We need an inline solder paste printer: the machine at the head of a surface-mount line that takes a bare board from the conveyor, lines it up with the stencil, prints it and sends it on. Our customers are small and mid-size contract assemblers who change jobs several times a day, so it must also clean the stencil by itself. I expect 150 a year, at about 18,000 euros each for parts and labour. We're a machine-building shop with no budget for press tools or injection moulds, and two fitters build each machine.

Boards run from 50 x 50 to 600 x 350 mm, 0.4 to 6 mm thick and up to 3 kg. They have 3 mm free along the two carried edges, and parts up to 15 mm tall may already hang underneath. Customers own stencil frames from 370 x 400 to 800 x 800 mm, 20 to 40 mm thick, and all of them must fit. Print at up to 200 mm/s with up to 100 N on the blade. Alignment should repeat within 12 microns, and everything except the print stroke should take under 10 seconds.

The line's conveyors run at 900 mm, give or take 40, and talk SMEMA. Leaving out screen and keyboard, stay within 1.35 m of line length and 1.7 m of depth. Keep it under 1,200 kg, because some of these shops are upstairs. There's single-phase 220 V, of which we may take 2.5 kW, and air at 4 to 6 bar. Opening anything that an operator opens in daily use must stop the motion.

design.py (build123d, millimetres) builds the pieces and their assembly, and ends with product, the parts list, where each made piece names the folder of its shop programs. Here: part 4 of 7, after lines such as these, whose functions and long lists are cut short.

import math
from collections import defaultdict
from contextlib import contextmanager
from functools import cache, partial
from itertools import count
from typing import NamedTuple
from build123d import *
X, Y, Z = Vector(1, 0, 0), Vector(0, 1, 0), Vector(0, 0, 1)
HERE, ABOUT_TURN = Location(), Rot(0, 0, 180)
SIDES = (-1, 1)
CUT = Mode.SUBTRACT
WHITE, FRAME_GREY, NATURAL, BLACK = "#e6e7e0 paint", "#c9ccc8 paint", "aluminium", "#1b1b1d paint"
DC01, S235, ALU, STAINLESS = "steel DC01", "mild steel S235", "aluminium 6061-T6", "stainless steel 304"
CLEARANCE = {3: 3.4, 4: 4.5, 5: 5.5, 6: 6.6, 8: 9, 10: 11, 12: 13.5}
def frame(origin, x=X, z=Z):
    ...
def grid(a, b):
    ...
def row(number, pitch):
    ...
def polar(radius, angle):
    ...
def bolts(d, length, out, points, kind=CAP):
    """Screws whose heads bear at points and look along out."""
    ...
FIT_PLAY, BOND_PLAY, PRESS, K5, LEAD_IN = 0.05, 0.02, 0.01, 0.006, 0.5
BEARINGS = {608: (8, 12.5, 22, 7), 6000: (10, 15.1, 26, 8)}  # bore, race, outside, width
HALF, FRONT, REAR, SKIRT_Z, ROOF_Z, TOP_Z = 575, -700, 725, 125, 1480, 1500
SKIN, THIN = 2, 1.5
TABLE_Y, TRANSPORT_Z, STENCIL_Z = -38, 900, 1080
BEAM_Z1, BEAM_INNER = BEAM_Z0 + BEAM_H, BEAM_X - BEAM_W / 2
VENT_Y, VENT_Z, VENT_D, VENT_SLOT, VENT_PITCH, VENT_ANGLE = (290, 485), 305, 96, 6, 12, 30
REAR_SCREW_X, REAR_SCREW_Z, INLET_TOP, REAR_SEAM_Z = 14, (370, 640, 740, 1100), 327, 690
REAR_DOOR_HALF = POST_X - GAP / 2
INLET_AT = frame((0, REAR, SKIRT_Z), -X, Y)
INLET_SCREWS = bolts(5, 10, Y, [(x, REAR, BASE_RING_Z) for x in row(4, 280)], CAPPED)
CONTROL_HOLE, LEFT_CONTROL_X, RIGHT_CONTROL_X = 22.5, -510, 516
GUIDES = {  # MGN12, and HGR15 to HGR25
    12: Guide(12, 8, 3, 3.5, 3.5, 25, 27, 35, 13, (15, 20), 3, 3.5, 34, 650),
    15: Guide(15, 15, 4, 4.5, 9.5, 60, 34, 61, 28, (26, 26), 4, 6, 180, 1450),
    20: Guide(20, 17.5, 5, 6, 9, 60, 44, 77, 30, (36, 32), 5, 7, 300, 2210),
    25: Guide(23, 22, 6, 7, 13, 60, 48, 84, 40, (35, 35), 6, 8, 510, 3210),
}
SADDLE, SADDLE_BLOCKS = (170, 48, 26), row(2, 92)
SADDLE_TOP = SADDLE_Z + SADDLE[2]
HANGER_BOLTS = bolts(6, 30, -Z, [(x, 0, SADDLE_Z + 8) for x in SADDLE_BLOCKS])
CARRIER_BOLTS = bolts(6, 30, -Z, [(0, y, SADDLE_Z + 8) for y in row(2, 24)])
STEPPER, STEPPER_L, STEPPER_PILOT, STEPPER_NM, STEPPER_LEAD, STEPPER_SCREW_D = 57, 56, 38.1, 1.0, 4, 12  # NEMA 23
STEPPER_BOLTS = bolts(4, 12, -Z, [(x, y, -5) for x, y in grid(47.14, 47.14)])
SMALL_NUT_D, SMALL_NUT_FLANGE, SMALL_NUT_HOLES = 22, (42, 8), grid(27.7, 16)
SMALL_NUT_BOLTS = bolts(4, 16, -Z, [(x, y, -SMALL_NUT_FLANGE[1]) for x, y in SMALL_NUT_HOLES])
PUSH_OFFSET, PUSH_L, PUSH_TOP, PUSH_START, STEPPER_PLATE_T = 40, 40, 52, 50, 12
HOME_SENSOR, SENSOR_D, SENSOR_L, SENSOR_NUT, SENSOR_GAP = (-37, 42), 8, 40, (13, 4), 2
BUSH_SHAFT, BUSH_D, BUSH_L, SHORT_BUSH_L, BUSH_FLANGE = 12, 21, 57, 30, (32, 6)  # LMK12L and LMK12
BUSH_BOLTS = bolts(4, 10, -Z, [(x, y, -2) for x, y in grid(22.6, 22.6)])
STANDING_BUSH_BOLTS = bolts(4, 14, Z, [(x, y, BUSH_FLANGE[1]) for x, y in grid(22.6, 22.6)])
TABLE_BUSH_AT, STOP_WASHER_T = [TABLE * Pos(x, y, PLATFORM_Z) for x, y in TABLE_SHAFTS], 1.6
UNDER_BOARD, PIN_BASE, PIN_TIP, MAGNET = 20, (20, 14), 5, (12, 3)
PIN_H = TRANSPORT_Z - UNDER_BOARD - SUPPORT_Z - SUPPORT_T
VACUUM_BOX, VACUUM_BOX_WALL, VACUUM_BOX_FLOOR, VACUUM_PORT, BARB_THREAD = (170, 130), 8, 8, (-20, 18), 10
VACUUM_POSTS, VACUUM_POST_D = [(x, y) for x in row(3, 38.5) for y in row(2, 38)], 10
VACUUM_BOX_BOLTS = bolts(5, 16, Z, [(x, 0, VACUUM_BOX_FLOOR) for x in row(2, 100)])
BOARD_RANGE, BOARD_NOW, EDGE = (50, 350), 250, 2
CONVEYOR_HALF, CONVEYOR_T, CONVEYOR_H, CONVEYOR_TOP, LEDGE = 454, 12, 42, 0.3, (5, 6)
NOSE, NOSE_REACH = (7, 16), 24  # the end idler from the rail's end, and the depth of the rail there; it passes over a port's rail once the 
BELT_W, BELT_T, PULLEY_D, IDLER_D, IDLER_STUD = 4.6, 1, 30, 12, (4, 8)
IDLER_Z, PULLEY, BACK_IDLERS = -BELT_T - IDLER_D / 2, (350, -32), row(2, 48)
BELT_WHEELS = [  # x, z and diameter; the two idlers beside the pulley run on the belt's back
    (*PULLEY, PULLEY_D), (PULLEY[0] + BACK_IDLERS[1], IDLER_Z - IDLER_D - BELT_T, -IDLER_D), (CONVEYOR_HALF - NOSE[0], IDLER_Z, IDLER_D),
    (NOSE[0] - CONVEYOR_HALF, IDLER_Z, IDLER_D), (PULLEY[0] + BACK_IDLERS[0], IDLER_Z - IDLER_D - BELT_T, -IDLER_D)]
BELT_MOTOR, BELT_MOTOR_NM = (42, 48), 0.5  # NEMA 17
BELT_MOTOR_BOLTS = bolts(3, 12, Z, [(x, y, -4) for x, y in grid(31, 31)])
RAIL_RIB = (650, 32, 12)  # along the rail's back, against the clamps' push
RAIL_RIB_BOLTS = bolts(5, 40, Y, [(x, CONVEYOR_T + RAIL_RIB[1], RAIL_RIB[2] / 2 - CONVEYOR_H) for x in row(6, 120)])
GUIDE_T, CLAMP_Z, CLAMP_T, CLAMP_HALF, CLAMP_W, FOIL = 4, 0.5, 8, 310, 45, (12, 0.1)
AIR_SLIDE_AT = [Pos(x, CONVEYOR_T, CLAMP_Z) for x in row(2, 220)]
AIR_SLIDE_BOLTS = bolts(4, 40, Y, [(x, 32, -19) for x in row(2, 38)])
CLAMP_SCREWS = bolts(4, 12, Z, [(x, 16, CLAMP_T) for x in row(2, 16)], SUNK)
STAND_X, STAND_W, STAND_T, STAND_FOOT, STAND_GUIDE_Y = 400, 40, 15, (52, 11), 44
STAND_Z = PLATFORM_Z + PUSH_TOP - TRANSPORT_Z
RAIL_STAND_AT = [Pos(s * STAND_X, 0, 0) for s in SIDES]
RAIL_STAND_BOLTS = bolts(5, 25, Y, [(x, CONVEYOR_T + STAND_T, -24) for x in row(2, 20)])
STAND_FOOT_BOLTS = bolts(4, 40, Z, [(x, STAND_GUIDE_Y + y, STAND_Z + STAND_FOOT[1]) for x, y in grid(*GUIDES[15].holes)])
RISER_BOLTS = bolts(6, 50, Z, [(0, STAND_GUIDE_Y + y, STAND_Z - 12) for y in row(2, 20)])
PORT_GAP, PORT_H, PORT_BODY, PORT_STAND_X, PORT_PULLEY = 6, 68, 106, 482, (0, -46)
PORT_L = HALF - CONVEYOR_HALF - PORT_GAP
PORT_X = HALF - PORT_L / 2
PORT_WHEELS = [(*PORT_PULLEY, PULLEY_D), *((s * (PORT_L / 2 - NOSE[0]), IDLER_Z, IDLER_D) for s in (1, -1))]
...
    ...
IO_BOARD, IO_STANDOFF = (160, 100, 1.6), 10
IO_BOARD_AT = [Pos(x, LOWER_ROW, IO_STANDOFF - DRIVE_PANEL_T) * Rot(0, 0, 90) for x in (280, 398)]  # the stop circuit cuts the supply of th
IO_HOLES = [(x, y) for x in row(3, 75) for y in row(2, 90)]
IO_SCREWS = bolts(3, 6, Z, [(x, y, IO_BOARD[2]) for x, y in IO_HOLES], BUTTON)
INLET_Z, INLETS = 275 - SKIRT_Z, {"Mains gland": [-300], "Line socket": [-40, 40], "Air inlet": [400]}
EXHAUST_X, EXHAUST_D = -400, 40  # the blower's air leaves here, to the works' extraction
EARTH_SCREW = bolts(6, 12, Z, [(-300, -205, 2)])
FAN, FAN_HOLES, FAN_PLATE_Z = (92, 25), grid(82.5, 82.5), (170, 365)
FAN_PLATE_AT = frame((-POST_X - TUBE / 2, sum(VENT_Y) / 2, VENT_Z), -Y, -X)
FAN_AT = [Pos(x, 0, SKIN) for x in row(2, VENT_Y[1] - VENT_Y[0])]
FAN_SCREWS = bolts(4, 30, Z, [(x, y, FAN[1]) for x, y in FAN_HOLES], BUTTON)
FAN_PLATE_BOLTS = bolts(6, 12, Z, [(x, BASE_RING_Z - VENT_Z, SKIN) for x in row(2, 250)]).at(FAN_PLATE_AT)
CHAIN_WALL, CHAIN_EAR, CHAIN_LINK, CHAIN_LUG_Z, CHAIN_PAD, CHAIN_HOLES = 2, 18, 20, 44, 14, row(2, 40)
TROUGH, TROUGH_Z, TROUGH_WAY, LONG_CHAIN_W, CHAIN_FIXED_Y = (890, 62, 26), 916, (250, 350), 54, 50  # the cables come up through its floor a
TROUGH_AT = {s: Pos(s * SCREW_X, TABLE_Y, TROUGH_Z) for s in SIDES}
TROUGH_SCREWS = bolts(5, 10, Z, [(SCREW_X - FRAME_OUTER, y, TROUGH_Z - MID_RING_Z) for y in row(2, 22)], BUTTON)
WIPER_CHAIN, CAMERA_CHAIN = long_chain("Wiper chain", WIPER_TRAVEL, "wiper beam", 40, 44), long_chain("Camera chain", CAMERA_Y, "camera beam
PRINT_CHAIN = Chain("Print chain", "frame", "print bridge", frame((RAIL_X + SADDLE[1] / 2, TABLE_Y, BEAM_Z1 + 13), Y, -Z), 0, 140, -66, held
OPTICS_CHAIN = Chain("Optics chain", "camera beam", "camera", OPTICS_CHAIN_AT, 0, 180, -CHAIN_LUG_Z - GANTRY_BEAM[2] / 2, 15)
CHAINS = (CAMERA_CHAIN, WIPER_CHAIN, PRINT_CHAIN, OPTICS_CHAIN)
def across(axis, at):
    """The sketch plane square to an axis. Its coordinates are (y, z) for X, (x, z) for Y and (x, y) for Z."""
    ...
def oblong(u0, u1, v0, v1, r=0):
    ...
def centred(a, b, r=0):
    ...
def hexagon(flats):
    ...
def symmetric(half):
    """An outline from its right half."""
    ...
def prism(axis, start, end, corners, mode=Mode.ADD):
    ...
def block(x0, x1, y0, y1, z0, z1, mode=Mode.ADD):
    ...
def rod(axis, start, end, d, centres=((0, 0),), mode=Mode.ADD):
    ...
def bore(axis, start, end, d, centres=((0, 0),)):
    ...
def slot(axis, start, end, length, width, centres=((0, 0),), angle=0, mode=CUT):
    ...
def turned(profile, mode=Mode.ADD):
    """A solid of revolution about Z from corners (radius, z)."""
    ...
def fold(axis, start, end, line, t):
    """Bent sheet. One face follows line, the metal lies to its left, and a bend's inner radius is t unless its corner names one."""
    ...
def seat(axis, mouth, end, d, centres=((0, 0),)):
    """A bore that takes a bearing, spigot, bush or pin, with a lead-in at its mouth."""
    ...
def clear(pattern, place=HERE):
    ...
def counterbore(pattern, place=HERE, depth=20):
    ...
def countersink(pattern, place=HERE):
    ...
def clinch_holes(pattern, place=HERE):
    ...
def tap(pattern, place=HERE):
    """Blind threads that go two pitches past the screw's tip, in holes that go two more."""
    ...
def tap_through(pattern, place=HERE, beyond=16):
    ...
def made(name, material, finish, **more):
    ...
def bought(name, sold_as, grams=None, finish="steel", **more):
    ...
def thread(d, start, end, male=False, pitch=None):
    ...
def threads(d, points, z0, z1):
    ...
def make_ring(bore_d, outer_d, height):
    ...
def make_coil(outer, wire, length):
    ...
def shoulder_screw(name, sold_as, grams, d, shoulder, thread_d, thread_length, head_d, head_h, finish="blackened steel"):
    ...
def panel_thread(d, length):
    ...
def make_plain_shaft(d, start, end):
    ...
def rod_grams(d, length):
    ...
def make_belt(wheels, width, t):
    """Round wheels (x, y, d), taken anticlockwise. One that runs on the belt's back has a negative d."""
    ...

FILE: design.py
bought("Stop washer", "ISO7093 M6 wide washer", 3, "zinc steel")(partial(make_ring, 6.4, 18, STOP_WASHER_T))


@made("Support pin", "stainless steel 303", "stainless steel")
def make_support_pin():
    (base_d, base_h), (magnet_d, magnet_h) = PIN_BASE, MAGNET
    recess = magnet_d / 2 + FIT_PLAY
    with BuildPart() as piece:
        turned([(0, magnet_h), (recess, magnet_h), (recess, 0), (base_d / 2, 0), (base_d / 2, base_h), (4, base_h + 6), (4, PIN_H - 10), (PIN_TIP / 2, PIN_H),
            (0, PIN_H)])
    return piece.part


bought("Pin magnet", "MAGNET {}x{}".format(*MAGNET))(partial(make_plain_shaft, MAGNET[0], 0, MAGNET[1]))


@made("Vacuum box", ALU, NATURAL)
def make_vacuum_box():
    """Its rim and posts are as high as the pins, and the board closes it. It is unscrewed for boards that don't cover it."""
    (length, width), wall = VACUUM_BOX, VACUUM_BOX_WALL
    with BuildPart() as piece:
        prism(Z, 0, PIN_H, centred(length, width, 18))
        prism(Z, VACUUM_BOX_FLOOR, PIN_H, centred(length - 2 * wall, width - 2 * wall, 18 - wall + 1), CUT)
        rod(Z, VACUUM_BOX_FLOOR, PIN_H, VACUUM_POST_D, VACUUM_POSTS)
        bore(X, -length / 2, wall - length / 2, BARB_THREAD, [VACUUM_PORT])
        clear(VACUUM_BOX_BOLTS)
    return piece.part


@bought("Hose barb", "hose barb 8, thread M10 x 1", 12, "brass", threads=[thread(BARB_THREAD, (0, 0, 0), (0, 0, -8), male=True, pitch=1)])
def make_hose_barb():
    with BuildPart() as piece:
        rod(Z, -8, 0, BARB_THREAD)
        prism(Z, 0, 5, hexagon(14))
        rod(Z, 5, 20, 8.5)
        bore(Z, -8, 20, 6.5)
    return piece.part


# ---------------------------------------------------------------- conveyor


def wheel_at(x, z, *_):
    """On a rail's inner face."""
    return frame((x, 0, z), X, -Y)


def belt_rail(corners, wheels):
    """A rail with its belt's ledge, the seat of its motor, and the threads of its idlers."""
    ledge_top, ledge_half, (pulley, *idlers) = -BELT_T - FIT_PLAY, max(x for x, *_ in wheels) - IDLER_D / 2 - 2, wheels
    prism(Y, 0, CONVEYOR_T, corners)
    block(-ledge_half, ledge_half, -LEDGE[0], 0, ledge_top - LEDGE[1], ledge_top)
    seat(Y, CONVEYOR_T, 0, 22, [pulley[:2]])  # NEMA 17 pilot
    counterbore(BELT_MOTOR_BOLTS.at(wheel_at(*pulley)), depth=4)
    bore(Y, 0, CONVEYOR_T, IDLER_STUD[0], [idler[:2] for idler in idlers])


def rail_end(half, shoulder, depth):
    return [(shoulder, -depth), (shoulder, -NOSE[1], 4), (half, -NOSE[1]), (half, CONVEYOR_TOP)]


@made("Conveyor rail", ALU, "black anodised aluminium")
def make_conveyor_rail():
    (x, z), lobe = PULLEY, BELT_MOTOR[0] / 2 + 1
    motor_lobe = [(x - lobe, -CONVEYOR_H, 4), (x - lobe, z - lobe), (x + lobe, z - lobe), (x + lobe, -CONVEYOR_H, 4)]
    with BuildPart() as piece:
        belt_rail(motor_lobe + symmetric(rail_end(CONVEYOR_HALF, CONVEYOR_HALF - NOSE_REACH, CONVEYOR_H)), BELT_WHEELS)
        tap(EDGE_GUIDE_SCREWS.at(*EDGE_GUIDE_AT))
        for pattern in (AIR_SLIDE_BOLTS.at(*AIR_SLIDE_AT), RAIL_STAND_BOLTS.at(*RAIL_STAND_AT), RAIL_RIB_BOLTS):
            tap_through(pattern)
    return piece.part


@made("Rail rib", ALU, "black anodised aluminium")
def make_rail_rib():
    length, width, t = RAIL_RIB
    with BuildPart() as piece:
        block(-length / 2, length / 2, CONVEYOR_T, CONVEYOR_T + width, -CONVEYOR_H, t - CONVEYOR_H)
        clear(RAIL_RIB_BOLTS)
    return piece.part


@made("Port rail", ALU, "black anodised aluminium")
def make_port_rail():
    with BuildPart() as piece:
        belt_rail(symmetric(rail_end(PORT_L / 2, PORT_BODY / 2, PORT_H)), PORT_WHEELS)
        tap(EDGE_GUIDE_SCREWS.at(Pos(0, 0, CONVEYOR_TOP)))
        tap_through(PORT_STAND_BOLTS)
        tap_through(board_sensor_screws(25).at(*PORT_SENSOR_AT.values()))
    return piece.part


def stand(width):
    back, (foot_l, foot_t) = CONVEYOR_T + STAND_T, STAND_FOOT
    prism(X, -width / 2, width / 2, [(CONVEYOR_T, STAND_Z), (CONVEYOR_T + foot_l, STAND_Z), (CONVEYOR_T + foot_l, STAND_Z + foot_t),
        (back, STAND_Z + foot_t), (back, -10), (CONVEYOR_T, -10)])


@made("Rail stand", ALU, NATURAL)
def make_rail_stand():
    with BuildPart() as piece:
        stand(STAND_W)
        clear(RAIL_STAND_BOLTS)
        clear(STAND_FOOT_BOLTS)
    return piece.part


@made("Port stand", ALU, NATURAL)
def make_port_stand():
    """The belt's motor lies in its fork. Its foot has holes for either side of the machine."""
    fork = BELT_MOTOR[0] / 2 + 1
    with BuildPart() as piece:
        stand(PORT_BODY)
        prism(Y, CONVEYOR_T, CONVEYOR_T + STAND_T, oblong(-fork, fork, PORT_PULLEY[1] - fork - 1, 0, 6), CUT)
        clear(PORT_STAND_BOLTS)
        clear(STAND_FOOT_BOLTS.at(*(Pos(s * (PORT_X - PORT_STAND_X), 0, 0) for s in SIDES)))
    return piece.part


@made("Port plate", ALU, "black anodised aluminium")
def make_port_plate():
    width, length, t = PORT_PLATE
    with BuildPart() as piece:
        prism(Z, -t / 2, t / 2, centred(width, length))
        for pattern in (*PORT_DRIVES[1].seats, PORT_PLATE_BOLTS.at(*PORT_LEG_AT[1])):
            tap_through(pattern, PORT_PLATE_AT[1])
    return piece.part


@made("Stand riser", ALU, NATURAL)
def make_stand_riser():
    here = Pos(0, STAND_GUIDE_Y, STAND_Z)
    with BuildPart() as piece:
        prism(Z, -PUSH_TOP, 0, centred(STAND_W, STAND_W))
        counterbore(RISER_BOLTS, here)
        tap(STAND_FOOT_BOLTS._replace(length=20), here)
    return piece.part


@made("Edge guide", STAINLESS, "stainless steel")
def make_edge_guide():
    half = PORT_L / 2
    with BuildPart() as piece:
        prism(Z, 0, GUIDE_T, symmetric([(half - 12, -EDGE), (half, 0), (half, CONVEYOR_T)]))
        countersink(EDGE_GUIDE_SCREWS)
    return piece.part


@made("Clamp strip", STAINLESS, "stainless steel")
def make_clamp_strip():
    """It closes on the board's edge. Its top is level with the board's when the pins have lifted it."""
    with BuildPart() as piece:
        block(-CLAMP_HALF, CLAMP_HALF, 0, CLAMP_W, CLAMP_Z, CLAMP_Z + CLAMP_T)
        countersink(CLAMP_SCREWS.at(*AIR_SLIDE_AT))
    return piece.part


@made("Top clamp foil", "stainless spring steel 301", "stainless steel")
def make_top_clamp_foil():
    """It laps over the board's edge and flattens it. A row of laser spot welds, 10 apart, joins it to its strip, and the two are changed as one."""
    with BuildPart() as piece:
        prism(Z, 0, FOIL[1], oblong(-CLAMP_HALF, CLAMP_HALF, -EDGE - 1, FOIL[0] - EDGE + 2, 1))
    return piece.part


AIR_SLIDE = "air cylinder with slide table, stroke adjuster and reed switch, bore 12, stroke 5"


@bought("Air slide", AIR_SLIDE, 110, NATURAL)
def make_air_slide():
    with BuildPart() as piece:
        block(-25, 25, 0, 32, -30, -8)
        prism(Y, 0, 32, symmetric([(5, -8), (7, -5.5)]))
        clear(AIR_SLIDE_BOLTS)
    return piece.part


@bought("Air slide table", AIR_SLIDE, 35, threads=threads(4, [(x, 16) for x in row(2, 16)], 0, -5))
def make_air_slide_table():
    with BuildPart() as piece:
        block(-15, 15, 5.5, 29.5, -7.95, 0)
        prism(Y, 0, 32, symmetric([(5.05, -8), (7.1, -5.45)]), CUT)
        bore(Z, -5, 0, 4, [(x, 16) for x in row(2, 16)])
    return piece.part


@bought("Board sensor", "diffuse photo sensor with background suppression, range 100, 24 V", 10, "black plastic")
def make_board_sensor():
    with BuildPart() as piece:
        prism(Y, -BOARD_SENSOR[2], 0, centred(*BOARD_SENSOR[:2], 2))
        clear(board_sensor_screws(16))
    return piece.part


bought("Sensor spacer", f"spacer sleeve 6 x {SENSOR_SPACER} for M3", 0.5, NATURAL)(partial(make_ring, 3.2, 6, SENSOR_SPACER))
BELT_STEPPER = "stepper motor NEMA 17, 0.5 N m, 48 V 1.5 A"


@bought("Belt motor", BELT_STEPPER, 350, BLACK, threads=threads(3, grid(31, 31), 0, -5))
def make_belt_motor():
    size, length = BELT_MOTOR
    with BuildPart() as piece:
        prism(Z, -length, 0, centred(size, size, 5))
        rod(Z, 0, 2, 22 - FIT_PLAY)
        bore(Z, -40, 2, 5 + FIT_PLAY)
        bore(Z, -5, 0, 3, grid(31, 31))
    return piece.part


bought("Belt motor shaft", BELT_STEPPER, rod_grams(5, 66))(partial(make_plain_shaft, 5, -39.9, 26))


@made("Belt pulley", ALU, NATURAL)
def make_belt_pulley():
    r, rim = PULLEY_D / 2, BELT_W + 1
    with BuildPart() as piece:
        turned([(2.5, 0.3), (r, 0.3), (r, rim), (r + 0.8, rim), (r + 0.8, rim + 1.4), (8, rim + 1.4), (8, 14), (2.5, 14)])
        bore(X, 0, 8, 3, [(0, 10.5)])
    return piece.part


IDLER = "plain belt idler 12 x 5 with ball bearing and stud M4, head sunk"


@bought("Idler wheel", IDLER, 2.5)
def make_idler_wheel():
    """It ends level with the belt, clear of parts under the board, and the stud's head is sunk in it."""
    r, end, hole = IDLER_D / 2, LEDGE[0], 3 + FIT_PLAY / 2
    with BuildPart() as piece:
        turned([(hole, 0.3), (r, 0.3), (r, end), (4.2, end), (4.2, end - 1.6), (hole, end - 1.6)])
    return piece.part


@bought("Idler stud", IDLER, 2, threads=[thread(IDLER_STUD[0], (0, 0, 0), (0, 0, -IDLER_STUD[1]), male=True)])
def make_idler_stud():
    (d, length), end = IDLER_STUD, LEDGE[0]
    with BuildPart() as piece:
        turned([(0, -length), (d / 2, -length), (d / 2, 0), (4, 0), (4, 0.25), (3, 0.25), (3, end - 1.55), (4, end - 1.55), (4, end), (0, end)])
        prism(Z, end - 2.5, end, hexagon(2.5), CUT)
    return piece.part


for name, wheels, length in (("Conveyor belt", BELT_WHEELS, 1860), ("Port belt", PORT_WHEELS, 280)):
    bought(name, f"endless antistatic edge belt 5 x 1, {length} long, stretched on", round(length / 150), "#1f5f3f plastic",
        material="TPU")(partial(make_belt, wheels, BELT_W, BELT_T))


@bought("Circuit board", "bare circuit board 400 x 250 x 1.6", 300, "#1d6b3a plastic", prop=True)
def make_circuit_board():
    with BuildPart() as piece:
        prism(Z, 0, BOARD[2], centred(*BOARD[:2], 3))
    return piece.part


# ---------------------------------------------------------------- camera gantry


@made("Gantry hanger", ALU, NATURAL)
def make_gantry_hanger():
    """Its saddle's middle lies HANGER_OFFSET ahead of its beam's. The wiper's pipe passes through its window."""
    half, nose, heel = GANTRY_BEAM[1] / 2, -HANGER_OFFSET - 58, 58 - HANGER_OFFSET
    with BuildPart() as piece:
        prism(X, -HANGER_T / 2, HANGER_T / 2, [(-half, 0), (half, 0), (half, 30, 20), (heel, HANGER_H), (nose, HANGER_H), (nose, HANGER_H - 28, 10),
            (-half, HANGER_H - 45, 10)])
        prism(X, -HANGER_T / 2, HANGER_T / 2, oblong(-22, 22, 5, 62, 12), CUT)
        tap(HANGER_FOOT_BOLTS)
        tap(HANGER_BOLTS.at(frame((0, -HANGER_OFFSET, HANGER_H + SADDLE_TOP), Y, -Z)))
    return piece.part


def gantry_beam():
    length, width, t = GANTRY_BEAM
    prism(Z, -t, 0, centred(length, width))
    counterbore(HANGER_FOOT_BOLTS.at(*HANGER_AT))


@made("Camera beam", ALU, "black anodised aluminium")
def make_camera_beam():
    with BuildPart() as piece:
        gantry_beam()
        for pattern in (CAMERA_RAIL.bolts.at(CAMERA_RAIL_AT), *CAMERA_X.seats):
            tap_through(pattern, CAMERA_BEAM_AT)
        tap(OPTICS_CHAIN.fixed_screw, CAMERA_BEAM_AT)
    return piece.part


@made("Optics housing", ALU, "black anodised aluminium")
def make_optics_housing():
    """Its head hangs before the saddle, from an arm that lies on it. The pocket's walls locate cube and mirror."""
    (width, height), nose, neck, heel = OPTICS, OPTICS_Y - OPTICS_NOSE, OPTICS_Y + RING_LIGHT[0] / 2 + 1, SADDLE[1] / 2
    floor, half, far, relief = (height - PRISM) / 2, PRISM / 2 + FIT_PLAY, PRISM / 2 + MIRROR_T + FIT_PLAY, 7
    with BuildPart() as piece:
        block(*OPTICS_HEAD, nose, -heel - 2, 0, height)
        block(-width / 2, width / 2, neck, heel, height, height + OPTICS_ARM)
        block(-half, far, OPTICS_Y - half, OPTICS_Y + half, floor, height, CUT)
        slot(Z, floor, height, half + far + relief, relief, [((far - half) / 2, OPTICS_Y + s * (half - relief / 2)) for s in SIDES])
        bore(Z, 0, height, SIGHT_D, [(0, OPTICS_Y)])
        bore(X, LENS_FRONT, 0, SIGHT_D, [(OPTICS_Y, height / 2)])
        seat(X, OPTICS_HEAD[0], LENS_FRONT, LENS[0], [(OPTICS_Y, height / 2)])
        tap_through(LENS_SCREWS, beyond=4)
        tap(CARRIER_BOLTS, Pos(0, 0, SADDLE_TOP - height))
        tap(RING_LIGHT_SCREWS.at(*RING_LIGHT_AT))
        tap(STOPPER_BOLTS.at(STOPPER_AT))
        tap(board_sensor_screws(16).at(*STOPPER_SENSOR_AT))
    return piece.part


@bought("Prism", f"beam splitter cube {PRISM}", 20, "clear", material="glass")
def make_prism():
    with BuildPart() as piece:
        prism(Z, 0, PRISM, centred(PRISM, PRISM))
    return piece.part


@bought("Return mirror", f"first surface mirror {PRISM} x {PRISM} x {MIRROR_T}", 3, "chrome", material="glass")
def make_return_mirror():
    with BuildPart() as piece:
        block(PRISM / 2, PRISM / 2 + MIRROR_T, -PRISM / 2, PRISM / 2, 0, PRISM)
    return piece.part


@bought("Camera", "GigE camera, 3 W over its data cable (PoE), with telecentric lens, field 10 x 8", 240, BLACK)
def make_camera():
    d, length = LENS
    with BuildPart() as piece:
        rod(Z, 0, length, d - 0.02)
        prism(Z, length, length + 42, centred(29, 29, 2))
        bore(Z, 0, 3, SIGHT_D)
    return piece.part


@bought("Ring light", "LED ring light 42, 24 V 2 W", 20, "#b02020 plastic")
def make_ring_light():
    outer, inner, height = RING_LIGHT
    with BuildPart() as piece:
        rod(Z, 0, height, outer)
        bore(Z, 0, height, inner)
        counterbore(RING_LIGHT_SCREWS)
    return piece.part


STOPPER = "air cylinder, bore 10, stroke 50, with polymer tip and two reed switches"


@bought("Stopper cylinder", STOPPER, 90, NATURAL)
def make_stopper_cylinder():
    bottom, top = STOPPER_Z
    with BuildPart() as piece:
        block(0, 19, -14, 14, bottom, top)
        bore(Z, bottom, top - 6, 6 + FIT_PLAY, [(10, 0)])
        bore(Z, bottom + 18, top - 6, 10, [(10, 0)])
        clear(STOPPER_BOLTS)
    return piece.part


@bought("Stopper rod", STOPPER, 20, "#e8e4d8 plastic")
def make_stopper_rod():
    bottom, top = STOPPER_Z
    with BuildPart() as piece:
        rod(Z, bottom - 4, top - 6, 6, [(10, 0)])
        rod(Z, bottom + 18 + STOPPER_STROKE, top - 6, 10 - FIT_PLAY, [(10, 0)])
        rod(Z, bottom - 14, bottom - 2, 12, [(10, 0)])
    return piece.part


# ---------------------------------------------------------------- wiper


@made("Wiper beam", ALU, "black anodised aluminium")
def make_wiper_beam():
    with BuildPart() as piece:
        gantry_beam()
        counterbore(WIPER_CYLINDER_BOLTS.at(*WIPER_CYLINDER_AT))
    return piece.part


GUIDED_CYLINDER = "guided air cylinder, bore 16, stroke 12, with two reed switches"


@bought("Wiper cylinder", GUIDED_CYLINDER, 260, NATURAL, threads=threads(5, [(x, 0) for x in row(2, 24)], 0, 10))
def make_wiper_cylinder():
    with BuildPart() as piece:
        prism(Z, 0, WIPER_CYLINDER_H - 8, centred(64, 32, 2))
        bore(Z, 0, WIPER_CYLINDER_H, 10 + FIT_PLAY, [(x, 0) for x in row(2, 46)])
        bore(Z, 12, WIPER_CYLINDER_H, 8 + FIT_PLAY)
        bore(Z, 12, 30 + WIPER_LIFT, 16)
        bore(Z, 0, 10, 5, [(x, 0) for x in row(2, 24)])
    return piece.part


@bought("Wiper cylinder plate", GUIDED_CYLINDER, 150, threads=threads(5, [(x, 0) for x in row(2, 20)], WIPER_CYLINDER_H, WIPER_CYLINDER_H - 8))
def make_wiper_cylinder_plate():
    with BuildPart() as piece:
        prism(Z, WIPER_CYLINDER_H - 8, WIPER_CYLINDER_H, centred(62, 28, 2))
        rod(Z, 4, WIPER_CYLINDER_H, 10, [(x, 0) for x in row(2, 46)])
        rod(Z, 20, WIPER_CYLINDER_H, 8)
        rod(Z, 20, 30, 16 - FIT_PLAY)
        bore(Z, WIPER_CYLINDER_H - 8, WIPER_CYLINDER_H, 5, [(x, 0) for x in row(2, 20)])
    return piece.part


@made("Vacuum channel", ALU, NATURAL)
def make_vacuum_channel():
    here, (length, width, height), (slot_l, slot_w, slot_depth) = Pos(0, 0, WIPER_CYLINDER_H), CHANNEL, CHANNEL_SLOT
    with BuildPart() as piece:
        prism(Z, 0, height, centred(length, width))
        slot(Z, height - slot_depth, height, slot_l, slot_w)
        slot(Z, 0, height, *SUCTION_PORT, [(SUCTION_X, 0)])
        clear(CHANNEL_BOLTS.also(MANIFOLD_BOLTS), here)
        tap(CHAMBER_END_SCREWS.at(*CHAMBER_END_AT), here)
        counterbore(CHEEK_BOLTS, here)
        for side in SIDES:
            tap_through(WIPER_BLADE_SCREWS[side], here, 4)
    return piece.part


@made("Chamber end", "acetal (POM)", "white plastic")
def make_chamber_end():
    """It shuts the room between the two blades, under the paper's edge."""
    with BuildPart() as piece:
        prism(Z, 0, WIPER_TOP - CHANNEL_TOP, centred(CHAMBER_END, CHANNEL[1]))
        counterbore(CHAMBER_END_SCREWS)
    return piece.part


@made("Suction manifold", ALU, NATURAL)
def make_suction_manifold():
    d, wall = PIPE
    with BuildPart() as piece:
        block(*MANIFOLD_X, -MANIFOLD_W / 2, MANIFOLD_W / 2, 3, WIPER_CYLINDER_H)
        slot(Z, PIPE_Z, WIPER_CYLINDER_H, *SUCTION_PORT, [(SUCTION_X, 0)])
        bore(X, PIPE_X[1], SUCTION_X + 15, d - 2 * wall, [(0, PIPE_Z)])
        seat(X, MANIFOLD_X[0], PIPE_X[1], d + GLUE_PLAY, [(0, PIPE_Z)])
        tap(MANIFOLD_BOLTS)
    return piece.part


@made("Suction pipe", STAINLESS, "stainless steel")
def make_suction_pipe():
    d, wall = PIPE
    with BuildPart() as piece:
        rod(X, *PIPE_X, d, [(0, PIPE_Z)])
        bore(X, *PIPE_X, d - 2 * wall, [(0, PIPE_Z)])
    return piece.part


@bought("Hose elbow", "elbow 32 with glued socket and hose spigot, conductive plastic", 40, "black plastic")
def make_hose_elbow():
    """Its socket looks along x, its spigot along y."""
    d, wall = PIPE
    with BuildPart() as piece:
        with BuildSketch(across(X, ELBOW_R)):
            Circle(d / 2)
            Circle(d / 2 - wall, mode=CUT)
        revolve(axis=Axis((ELBOW_R, ELBOW_R, 0), -Z), revolution_arc=90)
        rod(Y, ELBOW_R, ELBOW_R + ELBOW_SPIGOT, d)
        bore(Y, ELBOW_R, ELBOW_R + ELBOW_SPIGOT, d - 2 * wall)
        rod(X, ELBOW_R - 2, ELBOW_R + ELBOW_SOCKET, HOSE_D)
        bore(X, ELBOW_R - 2, ELBOW_R, d - 2 * wall - 1)
        bore(X, ELBOW_R, ELBOW_R + ELBOW_SOCKET, d + GLUE_PLAY)
    return piece.part


@made("Wiper blade", "acetal (POM)", "white plastic")
def make_wiper_blade():
    """Its origin is the middle of its top edge, on the channel's side."""
    length, t = WIPER_BLADE
    with BuildPart() as piece:
        block(-length / 2, length / 2, 0, t, CHANNEL_TOP - 16 - WIPER_TOP, 0)
        clear(WIPER_BLADE_SCREWS[1], Pos(0, CHANNEL[1] / 2, WIPER_TOP))
    return piece.part


ROLLS = [(s * ROLL_Y, ROLL_Z) for s in SIDES]

def wiper_cheek():
    notch = CHANNEL[1] / 2 + 0.1
    prism(X, 0, CHEEK_T, symmetric([(notch, WIPER_CYLINDER_H), (notch, CHEEK_Z[1]), (CHEEK_HALF, CHEEK_Z[1], 3), (CHEEK_HALF, CHEEK_Z[0], 8)]))
    seat(X, 0, CHEEK_T, BAR_D + 0.1, [(s * BAR_Y, BAR_Z) for s in SIDES])
    tap(CHEEK_BOLTS, CHEEK_AT[0])
    for side in SIDES:
        bore(Y, side * BAR_Y, side * CHEEK_HALF, BAR_SCREWS.d, [(CHEEK_T / 2, BAR_Z)])


@made("Drive cheek", ALU, NATURAL)
def make_drive_cheek():
    with BuildPart() as piece:
        wiper_cheek()
        bore(X, 0, CHEEK_T, 18, ROLLS)
        seat(X, 0, BEARINGS[608][3], BEARINGS[608][2] - PRESS, ROLLS)
        tap_through(WINDER_BOLTS.at(*WINDER_AT.values()))
    return piece.part


@made("Tail cheek", ALU, NATURAL)
def make_tail_cheek():
    with BuildPart() as piece:
        wiper_cheek()
        seat(X, 0, CHEEK_T, PLUNGER_D, ROLLS)
        slot(X, 0, CHEEK_T, 2 * PIPE[0], PIPE[0] + 2, [(0, PIPE_Z + 1 - PIPE[0] / 2)], 90)
    return piece.part


@made("Roll chuck", "stainless steel 303", "stainless steel")
def make_roll_chuck():
    """z = 0 is the roll's end. Its cross pin drives the notched core; its journal takes the winder or the brake."""
    (flange_d, flange_t), r, neck, journal, end = ROLL_FLANGE, CORE_D / 2, 5.5, (BEARINGS[608][0] + K5) / 2, CHUCK_REACH + 45
    with BuildPart() as piece:
        turned([
            (0, -CHUCK_PLUG), (r - 1, -CHUCK_PLUG), (r, 1 - CHUCK_PLUG), (r, 0), (flange_d / 2, 0), (flange_d / 2, flange_t), (r, flange_t), (r, CHUCK_REACH - 2),
            (neck, CHUCK_REACH - 2), (neck, CHUCK_REACH), (journal, CHUCK_REACH), (journal, end - 0.5), (journal - 0.5, end), (0, end)])
        bore(X, -r, r, DRIVE_PIN[0], [(0, -DRIVE_PIN[0])])
    return piece.part


@bought("Drive pin", "spring pin ISO 8752 4 x 26", 2, "stainless steel")
def make_drive_pin():
    d, length = DRIVE_PIN
    with BuildPart() as piece:
        rod(X, -length / 2, length / 2, d + 0.04, [(0, -d)])
        bore(X, -length / 2, length / 2, d - 1.6, [(0, -d)])
    return piece.part


@made("Roll plunger", "stainless steel 303", "stainless steel")
def make_roll_plunger():
    """z = 0 is the roll's end. The core turns on it; a roll is pushed against it until it comes off its chuck."""
    (flange_d, flange_t), r, collar, shank = ROLL_FLANGE, CORE_D / 2 - 0.3, 6.5, (PLUNGER_D - FIT_PLAY) / 2
    shoulder, end = CHUCK_REACH - PLUNGER_TRAVEL, CHUCK_REACH + CHEEK_T
    with BuildPart() as piece:
        turned([
            (0, -CHUCK_PLUG), (r - 2, -CHUCK_PLUG), (r, 4 - CHUCK_PLUG), (r, 0), (flange_d / 2, 0), (flange_d / 2, flange_t), (collar, flange_t),
            (collar, shoulder), (shank, shoulder), (shank, end - 0.5), (shank - 0.5, end), (0, end)])
        tap(PLUNGER_SCREW)
    return piece.part


@made("Plunger spring", "stainless spring steel 301", "stainless steel")
def make_plunger_spring():
    return make_coil(*PLUNGER_SPRING)


@made("Solvent bar", STAINLESS, "stainless steel")
def make_solvent_bar():
    """Its jets look up into the paper. It wets only while the wiper is parked over the drip tray."""
    half = CHEEK_X + CHEEK_T
    with BuildPart() as piece:
        rod(X, -half, half, BAR_D)
        bore(X, -half, half, BAR_D - 2 * BAR_WALL)
        for end in SIDES:
            bore(X, end * half, end * (half - 9), BAR_THREAD)
        bore(Z, 0, BAR_D, 1.5, [(x, 0) for x in JET_X])
    return piece.part


def make_tube_end(length, socket_d, socket_end):
    with BuildPart() as piece:
        rod(Z, -7, 0, BAR_THREAD)
        prism(Z, 0, length, hexagon(11))
        bore(Z, socket_end, length, socket_d)
    return piece.part


TUBE_END_THREAD = [thread(BAR_THREAD, (0, 0, 0), (0, 0, -7), male=True, pitch=1)]
bought("Solvent fitting", "push-in fitting 5, M8 x 1", 10, "stainless steel", threads=TUBE_END_THREAD)(partial(make_tube_end, 14, 5, -7))
bought("Solvent plug", "plug M8 x 1", 6, "stainless steel", threads=TUBE_END_THREAD)(partial(make_tube_end, 5, 4, 2))


@made("Paper guide bar", STAINLESS, "stainless steel")
def make_paper_guide_bar():
    with BuildPart() as piece:
        rod(X, -CHEEK_X - CHEEK_T, CHEEK_X + CHEEK_T, BAR_D)
    return piece.part


def make_hollow_gearbox(motor_l):
    with BuildPart() as piece:
        prism(Z, 0, 22, oblong(-18, 18, -28, 16, 3))
        if motor_l:
            rod(Z, 22, 22 + motor_l, 18, [(0, -18)])
        bore(Z, 0, 22, 14 + FIT_PLAY)
        bore(Z, 8, 14, 20)
        clear(WINDER_BOLTS)
    return piece.part


def make_hollow_hub():
    with BuildPart() as piece:
        rod(Z, 1, 32, 14)
        rod(Z, 8.05, 13.95, 19)
        rod(Z, 23, 32, 16)
        bore(Z, 0, 32, BEARINGS[608][0] + FIT_PLAY)
        bore(Y, 0, 8, HUB_SCREW.d, [(0, HUB_SCREW_Z)])
    return piece.part


WINDER, ROLL_BRAKE = "gear motor 24 V 6 W, 30 rpm, 1 N m, hollow shaft 8", "friction brake 0.1 N m with pulse sensor, hollow shaft 8"
HUB_THREAD = [thread(HUB_SCREW.d, (0, 8, HUB_SCREW_Z), (0, 4, HUB_SCREW_Z))]
bought("Paper winder", WINDER, 180, BLACK)(partial(make_hollow_gearbox, 44))
bought("Paper winder hub", WINDER, 30, threads=HUB_THREAD)(make_hollow_hub)
bought("Roll brake", ROLL_BRAKE, 70, NATURAL)(partial(make_hollow_gearbox, 0))
bought("Roll brake hub", ROLL_BRAKE, 30, threads=HUB_THREAD)(make_hollow_hub)


def make_paper_roll(d):
    """The notch in its core is at z = 0."""
    pin_d, pin_l = DRIVE_PIN
    with BuildPart() as piece:
        rod(Z, -PAPER_W, 0, d)
        bore(Z, -PAPER_W, 0, CORE_D - 0.1)
        block(-pin_l / 2 - 1, pin_l / 2 + 1, -pin_d / 2 - 0.2, pin_d / 2 + 0.2, -2 * pin_d, 0, CUT)
    return piece.part


bought("Supply roll", "stencil wiping paper 620 on a notched card core, being unwound", 350, "white plastic", material="card")(partial(make_paper_roll, SUPPLY_D))
bought("Take up roll", "stencil wiping paper 620 on a notched card core, used", 250, "#d9d9d2 plastic", material="card")(partial(make_paper_roll, TAKE_UP_D))


@bought("Paper web", "stencil wiping paper 620, the stretch between the rolls", 10, "white plastic", material="fabric")
def make_paper_web():
    edge = CHANNEL[1] / 2 + WIPER_BLADE[1]
    with BuildPart() as piece:
        for grow, mode in ((PAPER_T, Mode.ADD), (0, CUT)):
            reach = SUPPLY_D / 2 + ROLL_Y + grow, TAKE_UP_D / 2 + ROLL_Y + grow
            bar = BAR_Y + BAR_D / 2 + grow
            prism(X, -PAPER_W / 2, PAPER_W / 2, [
                (reach[0], ROLL_Z), (reach[0], ROLL_Z + 16), (bar - 2, BAR_Z + BAR_D / 2 + grow), (edge + grow / 4, WIPER_TOP + grow),
                (-edge - grow / 4, WIPER_TOP + grow), (2 - bar, BAR_Z + BAR_D / 2 + grow), (-reach[1], ROLL_Z + 16), (-reach[1], ROLL_Z)], mode)
    return piece.part


# ---------------------------------------------------------------- stencil holder


@made("Cross bar", ALU, NATURAL)
def make_cross_bar():
    length, width, t = CROSS_BAR
    near, far = (STENCIL / 2 + SHELF_PLAY + SHELF_WALL / 2 + end for end in SHELF_RANGE)
    with BuildPart() as piece:
        prism(Z, 0, t, centred(length, width))
        slot(Z, 0, t, far - near + LEVER_SLOT, LEVER_SLOT, [(s * (near + far) / 2, LEVER_Y) for s in SIDES])
        tap_through(SHELF_RAIL.bolts.at(*SHELF_RAILS_AT))
        for side in SIDES:
            counterbore(CROSS_BAR_BOLTS[side])
    return piece.part


@made("Stencil shelf", ALU, "black anodised aluminium")
def make_stencil_shelf():
    (ledge_w, ledge_t), half = SHELF_LEDGE, SHELF_L / 2
    wall_end, slot_w = half - SHELF_LEAD_IN - 6, CLEARANCE[6]
    with BuildPart() as piece:
        prism(X, -ledge_w, SHELF_WALL, symmetric([(half, -ledge_t), (half, -SHELF_RAMP), (half - SHELF_LEAD_IN, 0)]))
        prism(Z, 0, SHELF_H, [(SHELF_WALL, -wall_end), (SHELF_WALL, wall_end), (SHELF_FLARE, wall_end), (0, wall_end - SHELF_LEAD_IN),
            (0, SHELF_LEAD_IN - wall_end), (SHELF_FLARE, -wall_end)])
        slot(X, 0, SHELF_WALL, STOP_SLOT[1] - STOP_SLOT[0] + 6, slot_w, [(sum(STOP_SLOT) / 2, STOP_SLOT_Z)])
        counterbore(SHELF_HANGER_BOLTS.at(*SHELF_HANGER_AT))
        tap(CLAMP_BRACKET_BOLTS.at(*CLAMP_BRACKET_AT))
        bore(X, 0, SHELF_WALL, SENSOR_D, [STENCIL_SENSOR])
    return piece.part


@made("Stencil stop", ALU, NATURAL)
def make_stencil_stop():
    width, length, height = STENCIL_STOP
    with BuildPart() as piece:
        block(-width, 0, -length / 2, length / 2, 0, height)
        bore(X, -width, 0, 6, [(0, STOP_SLOT_Z)])
    return piece.part


@bought("Stop knob", "knurled knob 20 with stud M6 x 28", 14, "black plastic", threads=[thread(6, (0, 0, 0), (0, 0, -28), male=True)])
def make_stop_knob():
    with BuildPart() as piece:
        turned([(0, -28), (3, -28), (3, 0), (7, 0), (7, 6), (10, 6), (10, 18, 1.5), (0, 18)])
    return piece.part


@made("Shelf hanger", ALU, NATURAL)
def make_shelf_hanger():
    """Its head is screwed to the guide block. The lever draws its post against the cross bar."""
    (head_w, head_t), half, stem = SHELF_HANGER_HEAD, CROSS_BAR[1] / 2, SHELF_WALL / 2
    top = SHELF_HANGER_H - GUIDES[15].height
    with BuildPart() as piece:
        block(-stem, stem, -half, half, 0, top)
        block(-head_w / 2, head_w / 2, -half, half, top - head_t, top)
        block(-stem, stem, -half, 2 * LEVER_Y + half, top, SHELF_HANGER_H)
        clear(SHELF_BLOCK_BOLTS, Pos(0, 0, -SHELF_HANGER_H))
        tap(SHELF_HANGER_BOLTS)
        tap(bolts(8, 16, Z, [(0, LEVER_Y, SHELF_HANGER_H)]))
    return piece.part


@bought("Clamp lever", "clamping lever M8 x 36", 70, BLACK, threads=[thread(8, (0, 0, 0), (0, 0, -36), male=True)])
def make_clamp_lever():
    with BuildPart() as piece:
        rod(Z, -36, 0, 8)
        rod(Z, 0, 30, 18)
        prism(X, -5, 5, [(0, 16), (60, 30, 3), (60, 38, 3), (0, 28)])
    return piece.part


@made("Clamp bracket", ALU, NATURAL)
def make_clamp_bracket():
    (arm_z, t), tip = CLAMP_ARM, CLAMP_CYLINDER_X - 19
    with BuildPart() as piece:
        prism(Y, -20, 20, [(1, SHELF_H), (SHELF_WALL, SHELF_H), (SHELF_WALL, arm_z + t), (tip, arm_z + t), (tip, arm_z), (1, arm_z)])
        bore(Z, arm_z, arm_z + t, 14, [(CLAMP_CYLINDER_X, 0)])
        counterbore(CLAMP_BRACKET_BOLTS)
        tap_through(CLAMP_CYLINDER_BOLTS, beyond=3)
    return piece.part


CLAMP_CYLINDER = "compact air cylinder, bore 20, stroke 25, with reed switch"


@bought("Clamp cylinder", CLAMP_CYLINDER, 130, NATURAL)
def make_clamp_cylinder():
    with BuildPart() as piece:
        prism(Z, 0, 52, centred(36, 36, 4))
        bore(Z, 0, 40, 10 + FIT_PLAY)
        bore(Z, 10, 43, 20)
        clear(CLAMP_CYLINDER_BOLTS, Pos(CLAMP_CYLINDER_X, 0, sum(CLAMP_ARM)))
    return piece.part


CLAMP_ROD_END = STENCIL_SECTION + CLAMP_BAR[2] - sum(CLAMP_ARM)


@bought("Clamp rod", CLAMP_CYLINDER, 45, "chrome", threads=threads(5, [(0, 0)], CLAMP_ROD_END, CLAMP_ROD_END + 9))
def make_clamp_rod():
    with BuildPart() as piece:
        rod(Z, CLAMP_ROD_END, 22, 10)
        rod(Z, 22, 30, 20 - FIT_PLAY)
        bore(Z, CLAMP_ROD_END, CLAMP_ROD_END + 9, 5)
    return piece.part


@made("Stencil clamp bar", STAINLESS, "stainless steel")
def make_stencil_clamp_bar():
    with BuildPart() as piece:
        prism(Z, 0, CLAMP_BAR[2], centred(*CLAMP_BAR[:2], 4))
        countersink(CLAMP_BAR_SCREW.at(*CLAMP_BRACKET_AT), Pos(CLAMP_CYLINDER_X, 0, STENCIL_SECTION))
    return piece.part


@bought("Stencil", "framed stencil 736 x 736 x 30, laser-cut foil", 2600, "stainless steel", prop=True)
def make_stencil():
    inside = STENCIL - 2 * STENCIL_SECTION
    with BuildPart() as piece:
        prism(Z, 0, STENCIL_SECTION, centred(STENCIL, STENCIL))
        prism(Z, STENCIL_FOIL, STENCIL_SECTION, centred(inside, inside), CUT)
        with BuildSketch():
            with GridLocations(45, 50, 8, 4):
                Rectangle(10, 16)
        extrude(amount=STENCIL_FOIL, mode=CUT)
    return piece.part


# ---------------------------------------------------------------- print head


@made("Print bridge", ALU, WHITE)
def make_print_bridge():
    end, foot = RAIL_X + SADDLE[1] / 2, BEAM_Z1 + SADDLE_TOP - TIP_Z
    with BuildPart() as piece:
        prism(Y, -BRIDGE_T / 2, BRIDGE_T / 2, symmetric([
            (70, BUSH_Z, 20), (250, foot + 12, 60), (end - 70, foot + 12, 10), (end - 58, foot), (end, foot), (end, foot + 50, 12), (130, BRIDGE_TOP, 60)]))
        for side in SIDES:
            prism(Y, -BRIDGE_T / 2, BRIDGE_T / 2, [(side * 90, BUSH_Z + 36, 10), (side * 240, foot + 38, 10), (side * 240, BRIDGE_TOP - 30, 10),
                (side * 90, BRIDGE_TOP - 22, 10)], CUT)
            tap(CARRIER_BOLTS.at(PRINT_RAIL_AT[side]), HEAD_AT)
        tap_through(BUSH_BLOCK_BOLTS.at(HERE, ABOUT_TURN))
        tap(MOTOR_SHELF_BOLTS)
        tap(PRINT_CHAIN.moving_screw, HEAD_AT)
    return piece.part


@made("Motor shelf", ALU, "black anodised aluminium")
def make_motor_shelf():
    here, (length, width, t) = Pos(0, 0, BRIDGE_TOP), MOTOR_SHELF
    with BuildPart() as piece:
        prism(Z, 0, t, centred(length, width, 6))
        seat(Z, t, 0, STEPPER_PILOT, [(0, s * HEAD_Y) for s in SIDES])
        bore(Z, 0, t, SENSOR_D, [(s * HEAD_SENSOR[0], s * HEAD_SENSOR[1]) for s in SIDES])
        tap_through(STEPPER_BOLTS.at(HEAD_MOTOR_AT, ABOUT_TURN * HEAD_MOTOR_AT), here)
        clear(MOTOR_SHELF_BOLTS, here)
    return piece.part


@made("Bush block", ALU, "black anodised aluminium")
def make_bush_block():
    here, height = Pos(0, HEAD_Y, BUSH_Z), BUSH_L - BUSH_FLANGE[1]
    with BuildPart() as piece:
        block(-ROD_X - 20, ROD_X + 20, BRIDGE_T / 2 - HEAD_Y, 20, 0, height)
        seat(Z, 0, height, BUSH_D, [(x, 0) for x, _ in ROD_SPOTS])
        bore(Z, 0, height, SMALL_NUT_D + 3)
        tap(BUSH_BOLTS.at(*HEAD_BUSH_AT), here)
        counterbore(BUSH_BLOCK_BOLTS, here, 50)
    return piece.part


@made("Crosshead", ALU, NATURAL)
def make_crosshead():
    here = Pos(0, HEAD_Y, CROSSHEAD_Z)
    with BuildPart() as piece:
        prism(Z, 0, CROSSHEAD_T, centred(2 * ROD_X + 24, 42, 6))
        seat(Z, CROSSHEAD_T, 0, SMALL_NUT_D)
        tap_through(SMALL_NUT_BOLTS.at(HEAD_NUT_AT), here)
        counterbore(CROSSHEAD_BOLTS, here)
    return piece.part


@made("Yoke", ALU, NATURAL)
def make_yoke():
    here = Pos(0, HEAD_Y, YOKE_Z)
    with BuildPart() as piece:
        prism(Z, 0, YOKE_T, centred(YOKE_L, YOKE_W, 4))
        bore(Z, 0, YOKE_T, BUSH_SHAFT + 2, [(x, 0) for x in row(2, 2 * FLOAT_SHAFT_X)])
        bore(Z, 0, YOKE_T, 8.5, [(x, 0) for x in row(2, 2 * FLOAT_PIN_X)])
        bore(Z, 0, YOKE_T, CLEARANCE[6])
        counterbore(YOKE_BOLTS, here)
        tap_through(STANDING_BUSH_BOLTS.at(*FLOAT_BUSH_AT), here)
    return piece.part


@made("Float bar", ALU, NATURAL)
def make_float_bar():
    """Its lip limits the rocking."""
    here, (t, bottom, top) = Pos(0, HEAD_Y, 0), FLOAT_BAR
    with BuildPart() as piece:
        prism(X, -YOKE_L / 2, YOKE_L / 2, [(-t / 2, bottom), (t / 2, bottom), (t / 2, top), (-t - 3, top), (-t - 3, ROCKER_TOP + ROCKER_GAP),
            (-t / 2, ROCKER_TOP + ROCKER_GAP)])
        seat(Y, t / 2, -t / 2, 8, [(0, ROCKER_PIN_Z)])
        for pattern in (FLOAT_PINS, FLOAT_SHAFTS, FLOAT_BUMPERS, BALANCE_PIN):
            tap(pattern, here)
    return piece.part


@made("Float spring", "spring steel", "blackened steel")
def make_float_spring():
    return make_coil(*FLOAT_SPRING)


@made("Balance spring", "spring steel", "blackened steel")
def make_balance_spring():
    return make_coil(*BALANCE_SPRING)


@bought("Float shaft", f"hardened shaft 12 x {FLOAT_SHAFT} with stud M6 and hexagon socket", 85, "chrome", threads=[thread(6, (0, 0, 0), (0, 0, -10), male=True)])
def make_float_shaft():
    with BuildPart() as piece:
        rod(Z, -FLOAT_SHAFTS.length, 0, FLOAT_SHAFTS.d)
        rod(Z, 0, FLOAT_SHAFT, BUSH_SHAFT)
        prism(Z, FLOAT_SHAFT - 4, FLOAT_SHAFT, hexagon(5), CUT)
    return piece.part


shoulder_screw("Balance pin", "shoulder screw 6 x 55, M5", 16, 6, FLOAT_SPRING[2] + YOKE_T + BALANCE_SPRING[2], 5, 8, 10, 4.5)
shoulder_screw("Float pin", "shoulder screw 8 x 36, M6", 20, 8, FLOAT_SPRING[2] + YOKE_T, 6, 10, 13, 5.5)
shoulder_screw("Squeegee knob", "knurled knob with shoulder 8 x 14, M6", 35, 8, FLOAT_BAR[0] + 0.3, 6, 10, 24, 14, "black plastic")


@made("Rocker", ALU, NATURAL)
def make_rocker():
    (_, low_y, low_z), (_, high_y, high_z) = ((BLADE_AT * Pos(0, s, HOLDER_FACE)).position for s in (BLADE[1], HOLDER[0]))
    with BuildPart() as piece:
        prism(X, -ROCKER_L / 2, ROCKER_L / 2, [(low_y, low_z), (ROCKER_Y, low_z), (ROCKER_Y, ROCKER_TOP), (high_y, ROCKER_TOP), (high_y, high_z)])
        tap(bolts(6, 10, Y, [(0, ROCKER_Y, ROCKER_PIN_Z)]))
        tap(ROCKER_BOLTS.at(BLADE_AT))
    return piece.part


@made("Blade holder", ALU, NATURAL)
def make_blade_holder():
    with BuildPart() as piece:
        block(-BLADE[0] / 2, BLADE[0] / 2, BLADE_FREE, HOLDER[0], BLADE[2], HOLDER_FACE)
        clear(BLADE_SCREWS)
        clear(ROCKER_BOLTS)
    return piece.part


@made("Blade", "stainless spring steel 301", "stainless steel")
def make_blade():
    with BuildPart() as piece:
        prism(Z, 0, BLADE[2], oblong(-BLADE[0] / 2, BLADE[0] / 2, 0, BLADE[1], 1))
        clear(BLADE_SCREWS)
    return piece.part


@made("Blade strip", ALU, NATURAL)
def make_blade_strip():
    with BuildPart() as piece:
        block(-BLADE[0] / 2, BLADE[0] / 2, BLADE_FREE, BLADE[1], -BLADE_STRIP_T, 0)
        tap_through(BLADE_SCREWS)
    return piece.part


# ---------------------------------------------------------------- electrics and air


def make_unit(unit):
    width, length, depth = unit.size
    with BuildPart() as piece:
        prism(Z, 0, EAR_T, centred(width, length + 2 * EAR, 2))
        if unit in (SERVO_DRIVE, STEPPER_DRIVE):
            prism(Z, 0, depth - 8, centred(width, length, 1))
            block(-width / 4, width / 8, -length / 2 + 10, -5, 0, depth)  # motor and supply plugs
            block(-width / 4, width / 8, 5, length / 2 - 10, 0, depth)  # encoder and command plugs
            for z in range(10, depth // 2, 10):
                block(width / 2 - 8, width / 2, -length / 2, length / 2, z, z + 6, CUT)  # cooling fins
        elif unit is BLOWER:
            prism(Z, 0, depth, centred(width, length, 10))
            rod(Y, -length / 2, -length / 2 + 80, 230, [(0, 130)])
            rod(Y, -length / 2, length / 2, 130, [(0, 130)])
            rod(Y, -length / 2, length / 2, 56, [(x, 46) for x in row(2, 100)])  # silencers
        elif unit is TANK:
            prism(Z, 0, 120, centred(width, length, 10))  # the bund
            prism(Z, 4, 120, centred(width - 6, length - 6, 7), CUT)
            prism(Z, 0, depth, centred(width - 40, length - 40, 20))
            rod(Z, 0, depth + 20, 50)
        elif unit is TRAP:
            prism(Z, 0, 75, centred(width, length, 10))
            rod(Z, 0, depth, width - 10)
        elif unit is VALVES:
            prism(Z, 0, 25, centred(width, length, 2))
            for y in row(6, 23):
                block(-width / 2, width / 2, y - 9, y + 9, 0, depth)
        else:
            prism(Z, 0, depth, centred(width, length, 3))
        clear(unit.bolts)
    return piece.part


for unit, _ in FLOOR_UNITS + PANEL_UNITS:
    bought(unit.name, unit.sold_as, unit.grams, unit.finish)(partial(make_unit, unit))


@made("Drive panel", S235, "zinc steel")
def make_drive_panel():
    half, height = DRIVE_PANEL[0] / 2, DRIVE_PANEL[1]
    with BuildPart() as piece:
        fold(Y, -height / 2, height / 2, [(half, -DRIVE_PANEL_FLANGE), (half, 0), (-half, 0), (-half, -DRIVE_PANEL_FLANGE)], DRIVE_PANEL_T)
        clear(DRIVE_PANEL_BOLTS, DRIVE_PANEL_AT)
        for unit, place in PANEL_UNITS:
            tap_through(unit.bolts.at(place))
        tap_through(DIN_SCREWS.at(DIN_AT))
        clear(EARTH_SCREW)
        bore(Z, -DRIVE_PANEL_T, 0, 4.2, [tuple(spot.position)[:2] for spot in IO_SCREWS.at(*IO_BOARD_AT).seats])  # shank of an M3 clinch standoff
        slot(Z, -DRIVE_PANEL_T, 0, *CABLE_WAY[:2], [(x, CABLE_WAY[2]) for x in row(3, 290)])
    return piece.part


@bought("DIN rail", "top-hat rail 35 x 7.5", 90, "zinc steel")
def make_din_rail():
    with BuildPart() as piece:
        prism(X, -DIN_L / 2, DIN_L / 2, symmetric([(13.5, 0), (13.5, 6.5), (17.5, 6.5), (17.5, 7.5), (12.5, 7.5), (12.5, 1)]))
        clear(DIN_SCREWS)
    return piece.part


def make_din_unit(width, depth):
    with BuildPart() as piece:
        prism(X, -width / 2, width / 2, symmetric([(17.5, 7.5), (17.5, 6.5), (17, 6.5), (18.5, 3), (19.5, 3), (19.5, 20), (21, 20), (21, 3), (42, 3),
            (42, 0.7 * depth), (23, 0.7 * depth), (23, depth)]))
    return piece.part

for name, (sold_as, grams, finish, _, width, depth) in DIN_UNITS.items():
    bought(name, sold_as, grams, finish)(partial(make_din_unit, width, depth))


@made("IO board", "FR4", "green")
def make_io_board():
    with BuildPart() as piece:
        prism(Z, 0, IO_BOARD[2], centred(*IO_BOARD[:2]))
        bore(Z, 0, IO_BOARD[2], 3.2, IO_HOLES)
    return piece.part


bought("Earth terminal", "ring terminal M6 on the earth stud", 1.4, "brass")(partial(make_ring, 6.4, 16, 1))
bought("Toothed washer", "toothed lock washer DIN 6798 M6", 0.5, "zinc steel")(partial(make_ring, 6.4, 11, 1))
bought("Board standoff", f"STANDOFF M3x{IO_STANDOFF}")(partial(make_ring, 3, 4.2, IO_STANDOFF))


@made("Inlet panel", DC01, WHITE)
def make_inlet_panel():
    with BuildPart() as piece:
        prism(Z, -SKIN, 0, oblong(-REAR_DOOR_HALF, REAR_DOOR_HALF, 0, INLET_TOP - SKIRT_Z, 2))
        bore(Z, -SKIN, 0, CONTROL_HOLE, [(x, INLET_Z) for spots in INLETS.values() for x in spots])
        bore(Z, -SKIN, 0, EXHAUST_D + 0.5, [(EXHAUST_X, INLET_Z)])
        clear(INLET_SCREWS, INLET_AT)
    return piece.part


def make_bulkhead(passage, height):
    with BuildPart() as piece:
        rod(Z, -16, height, 22)
        prism(Z, 0, 4, hexagon(27))
        bore(Z, -16, height, passage)
    return piece.part


for name, sold_as, finish, passage, height in (
        ("Mains gland", "cable gland M22 with strain relief", "black plastic", 11, 20), ("Air inlet", "bulkhead push-in fitting for 10 mm tube", "brass", 10, 12),
        ("Line socket", "SMEMA 14 pin round socket", "black plastic", 16, 12)):
    bought(name, sold_as, 25, finish, threads=panel_thread(22, 16))(partial(make_bulkhead, passage, height))


@bought("Exhaust spigot", "bulkhead spigot for 32 mm hose, M40 x 1", 60, "black plastic", threads=panel_thread(EXHAUST_D, 16))
def make_exhaust_spigot():
    with BuildPart() as piece:
        rod(Z, -46, 34, PIPE[0])
        rod(Z, -16, 0, EXHAUST_D)
        prism(Z, 0, 4, hexagon(EXHAUST_D + 6))
        bore(Z, -46, 34, PIPE[0] - 4)
    return piece.part


@bought("Lead grommet", "rubber grommet for a 22 mm hole", 3, "black rubber", material="rubber NBR")
def make_lead_grommet():
    with BuildPart() as piece:
        turned([(9, 2), (13, 2), (13, 0), (11, 0), (11, -SKIN), (12, -SKIN), (11, -SKIN - 2), (9, -SKIN - 2)])
    return piece.part


@made("Fan plate", DC01, FRAME_GREY)
def make_fan_plate():
    with BuildPart() as piece:
        prism(Z, 0, SKIN, oblong(-160, 160, FAN_PLATE_Z[0] - VENT_Z, FAN_PLATE_Z[1] - VENT_Z, 6))
        bore(Z, 0, SKIN, FAN[0] - 4, [tuple(spot.position)[:2] for spot in FAN_AT])
        clinch_holes(FAN_SCREWS.at(*FAN_AT))
        clear(FAN_PLATE_BOLTS, FAN_PLATE_AT)
    return piece.part


@bought("Fan", "fan 92 x 25, 24 V 4 W", 100, "#e2e2dc plastic")
def make_fan():
    size, t = FAN
    with BuildPart() as piece:
        prism(Z, 0, t, centred(size, size, 4))
        bore(Z, 0, t, size - 4)
        rod(Z, 0, t - 2, 34)
        for angle in range(0, 360, 60):
            slot(Z, 0, t - 6, 34, 3, [polar(28, angle)], angle + 15, Mode.ADD)
        slot(Z, 0, 3, size - 1, 5, mode=Mode.ADD)
        clear(FAN_SCREWS)
    return piece.part


def chain_band(chain, y0, y1, height, mode=Mode.ADD):
    """Both runs and the bend, height deep."""
    start, end, r = CHAIN_EAR / 2, chain.moving_x + CHAIN_EAR / 2, abs(chain.rise) / 2
    h, tip = math.copysign(height / 2, chain.rise), chain.bend_x + r
    outer, inner = r + height / 2 - 0.5, r - height / 2 - 0.5
    prism(Y, y0, y1, [
        (start, -h), (tip + height / 2, -h, outer), (tip + height / 2, chain.rise + h, outer), (end, chain.rise + h),
        (end, chain.rise - h), (tip - height / 2, chain.rise - h, inner), (tip - height / 2, h, inner), (start, h)], mode)


def make_chain(chain):
    half = chain.height / 2
    with BuildPart() as piece:
        chain_band(chain, 0.5, chain.width, chain.height)
        chain_band(chain, CHAIN_WALL, chain.width - CHAIN_WALL, chain.height - 2 * CHAIN_WALL, CUT)
        for x in range(round(chain.moving_x) + CHAIN_LINK, chain.bend_x - 10, CHAIN_LINK):  # the gaps between the links' cross bars
            block(x, x + CHAIN_LINK / 2, CHAIN_WALL, chain.width - CHAIN_WALL, -2 * abs(chain.rise), 2 * abs(chain.rise), CUT)
        if chain.held_by == "trough":
            for x, z0, z1 in ((0, -half, CHAIN_WALL - half), (chain.moving_x, chain.rise + half - CHAIN_WALL, chain.rise + half + CHAIN_PAD)):
                block(x - CHAIN_EAR / 2, x + CHAIN_EAR, 0, chain.width, z0, z1)
        else:
            for x, z in ((0, 0), (chain.moving_x, chain.rise)):
                block(x - CHAIN_EAR / 2, x + CHAIN_EAR, 0, CHAIN_WALL, z - half, z + half)
        if chain.held_by == "top":
            block(-CHAIN_EAR / 2, CHAIN_EAR, 0, chain.width, half - CHAIN_WALL, half)
        clear(chain.fixed_screw, chain.place)
        clear(chain.moving_screw, chain.place)
    return piece.part


for chain in CHAINS:
    length = 2 * chain.bend_x - chain.moving_x + math.pi * abs(chain.rise) / 2
    bought(chain.name, f"drag chain {chain.width - 2 * CHAIN_WALL} x {chain.height - 2 * CHAIN_WALL} with end brackets",
        round(length * (chain.width + chain.height) / 130), "black plastic", material="PA6")(partial(make_chain, chain))


@made("Chain trough", "galvanised steel DX51D", "zinc steel")
def make_chain_trough():
    (length, width, height), (start, end) = TROUGH, (y - TABLE_Y for y in TROUGH_WAY)
    with BuildPart() as piece:
        fold(Y, -length / 2, length / 2, [(-width / 2, height), (-width / 2, -SKIN), (width / 2, -SKIN), (width / 2, height)], SKIN)
        prism(Z, -SKIN, 0, oblong(-22, 22, start, end, 10), CUT)
        clear(TROUGH_SCREWS.at(*TROUGH_LEG_AT[1]), TROUGH_AT[1])
        clinch_holes(CAMERA_CHAIN.fixed_screw, TROUGH_AT[1])
    return piece.part


# ---------------------------------------------------------------- fitting

places, bodies = defaultdict(list), defaultdict(list, frame=[])
joins, joints, stops, couples, loops, drives, springs, slings, cables = ([] for _ in range(9))
order = []
benches = [order]


def point(place, p=(0, 0, 0)):
    return [round(v, 3) for v in (place * Pos(p)).position]


def way(place, direction):
    return [round(v, 5) + 0.0 for v in (place * Pos(direction)).position - place.position]


def copy(name, place, body="frame"):
    places[name].append(place)
    bodies[body].append(f"{name}-{len(places[name])}")
    return bodies[body][-1]
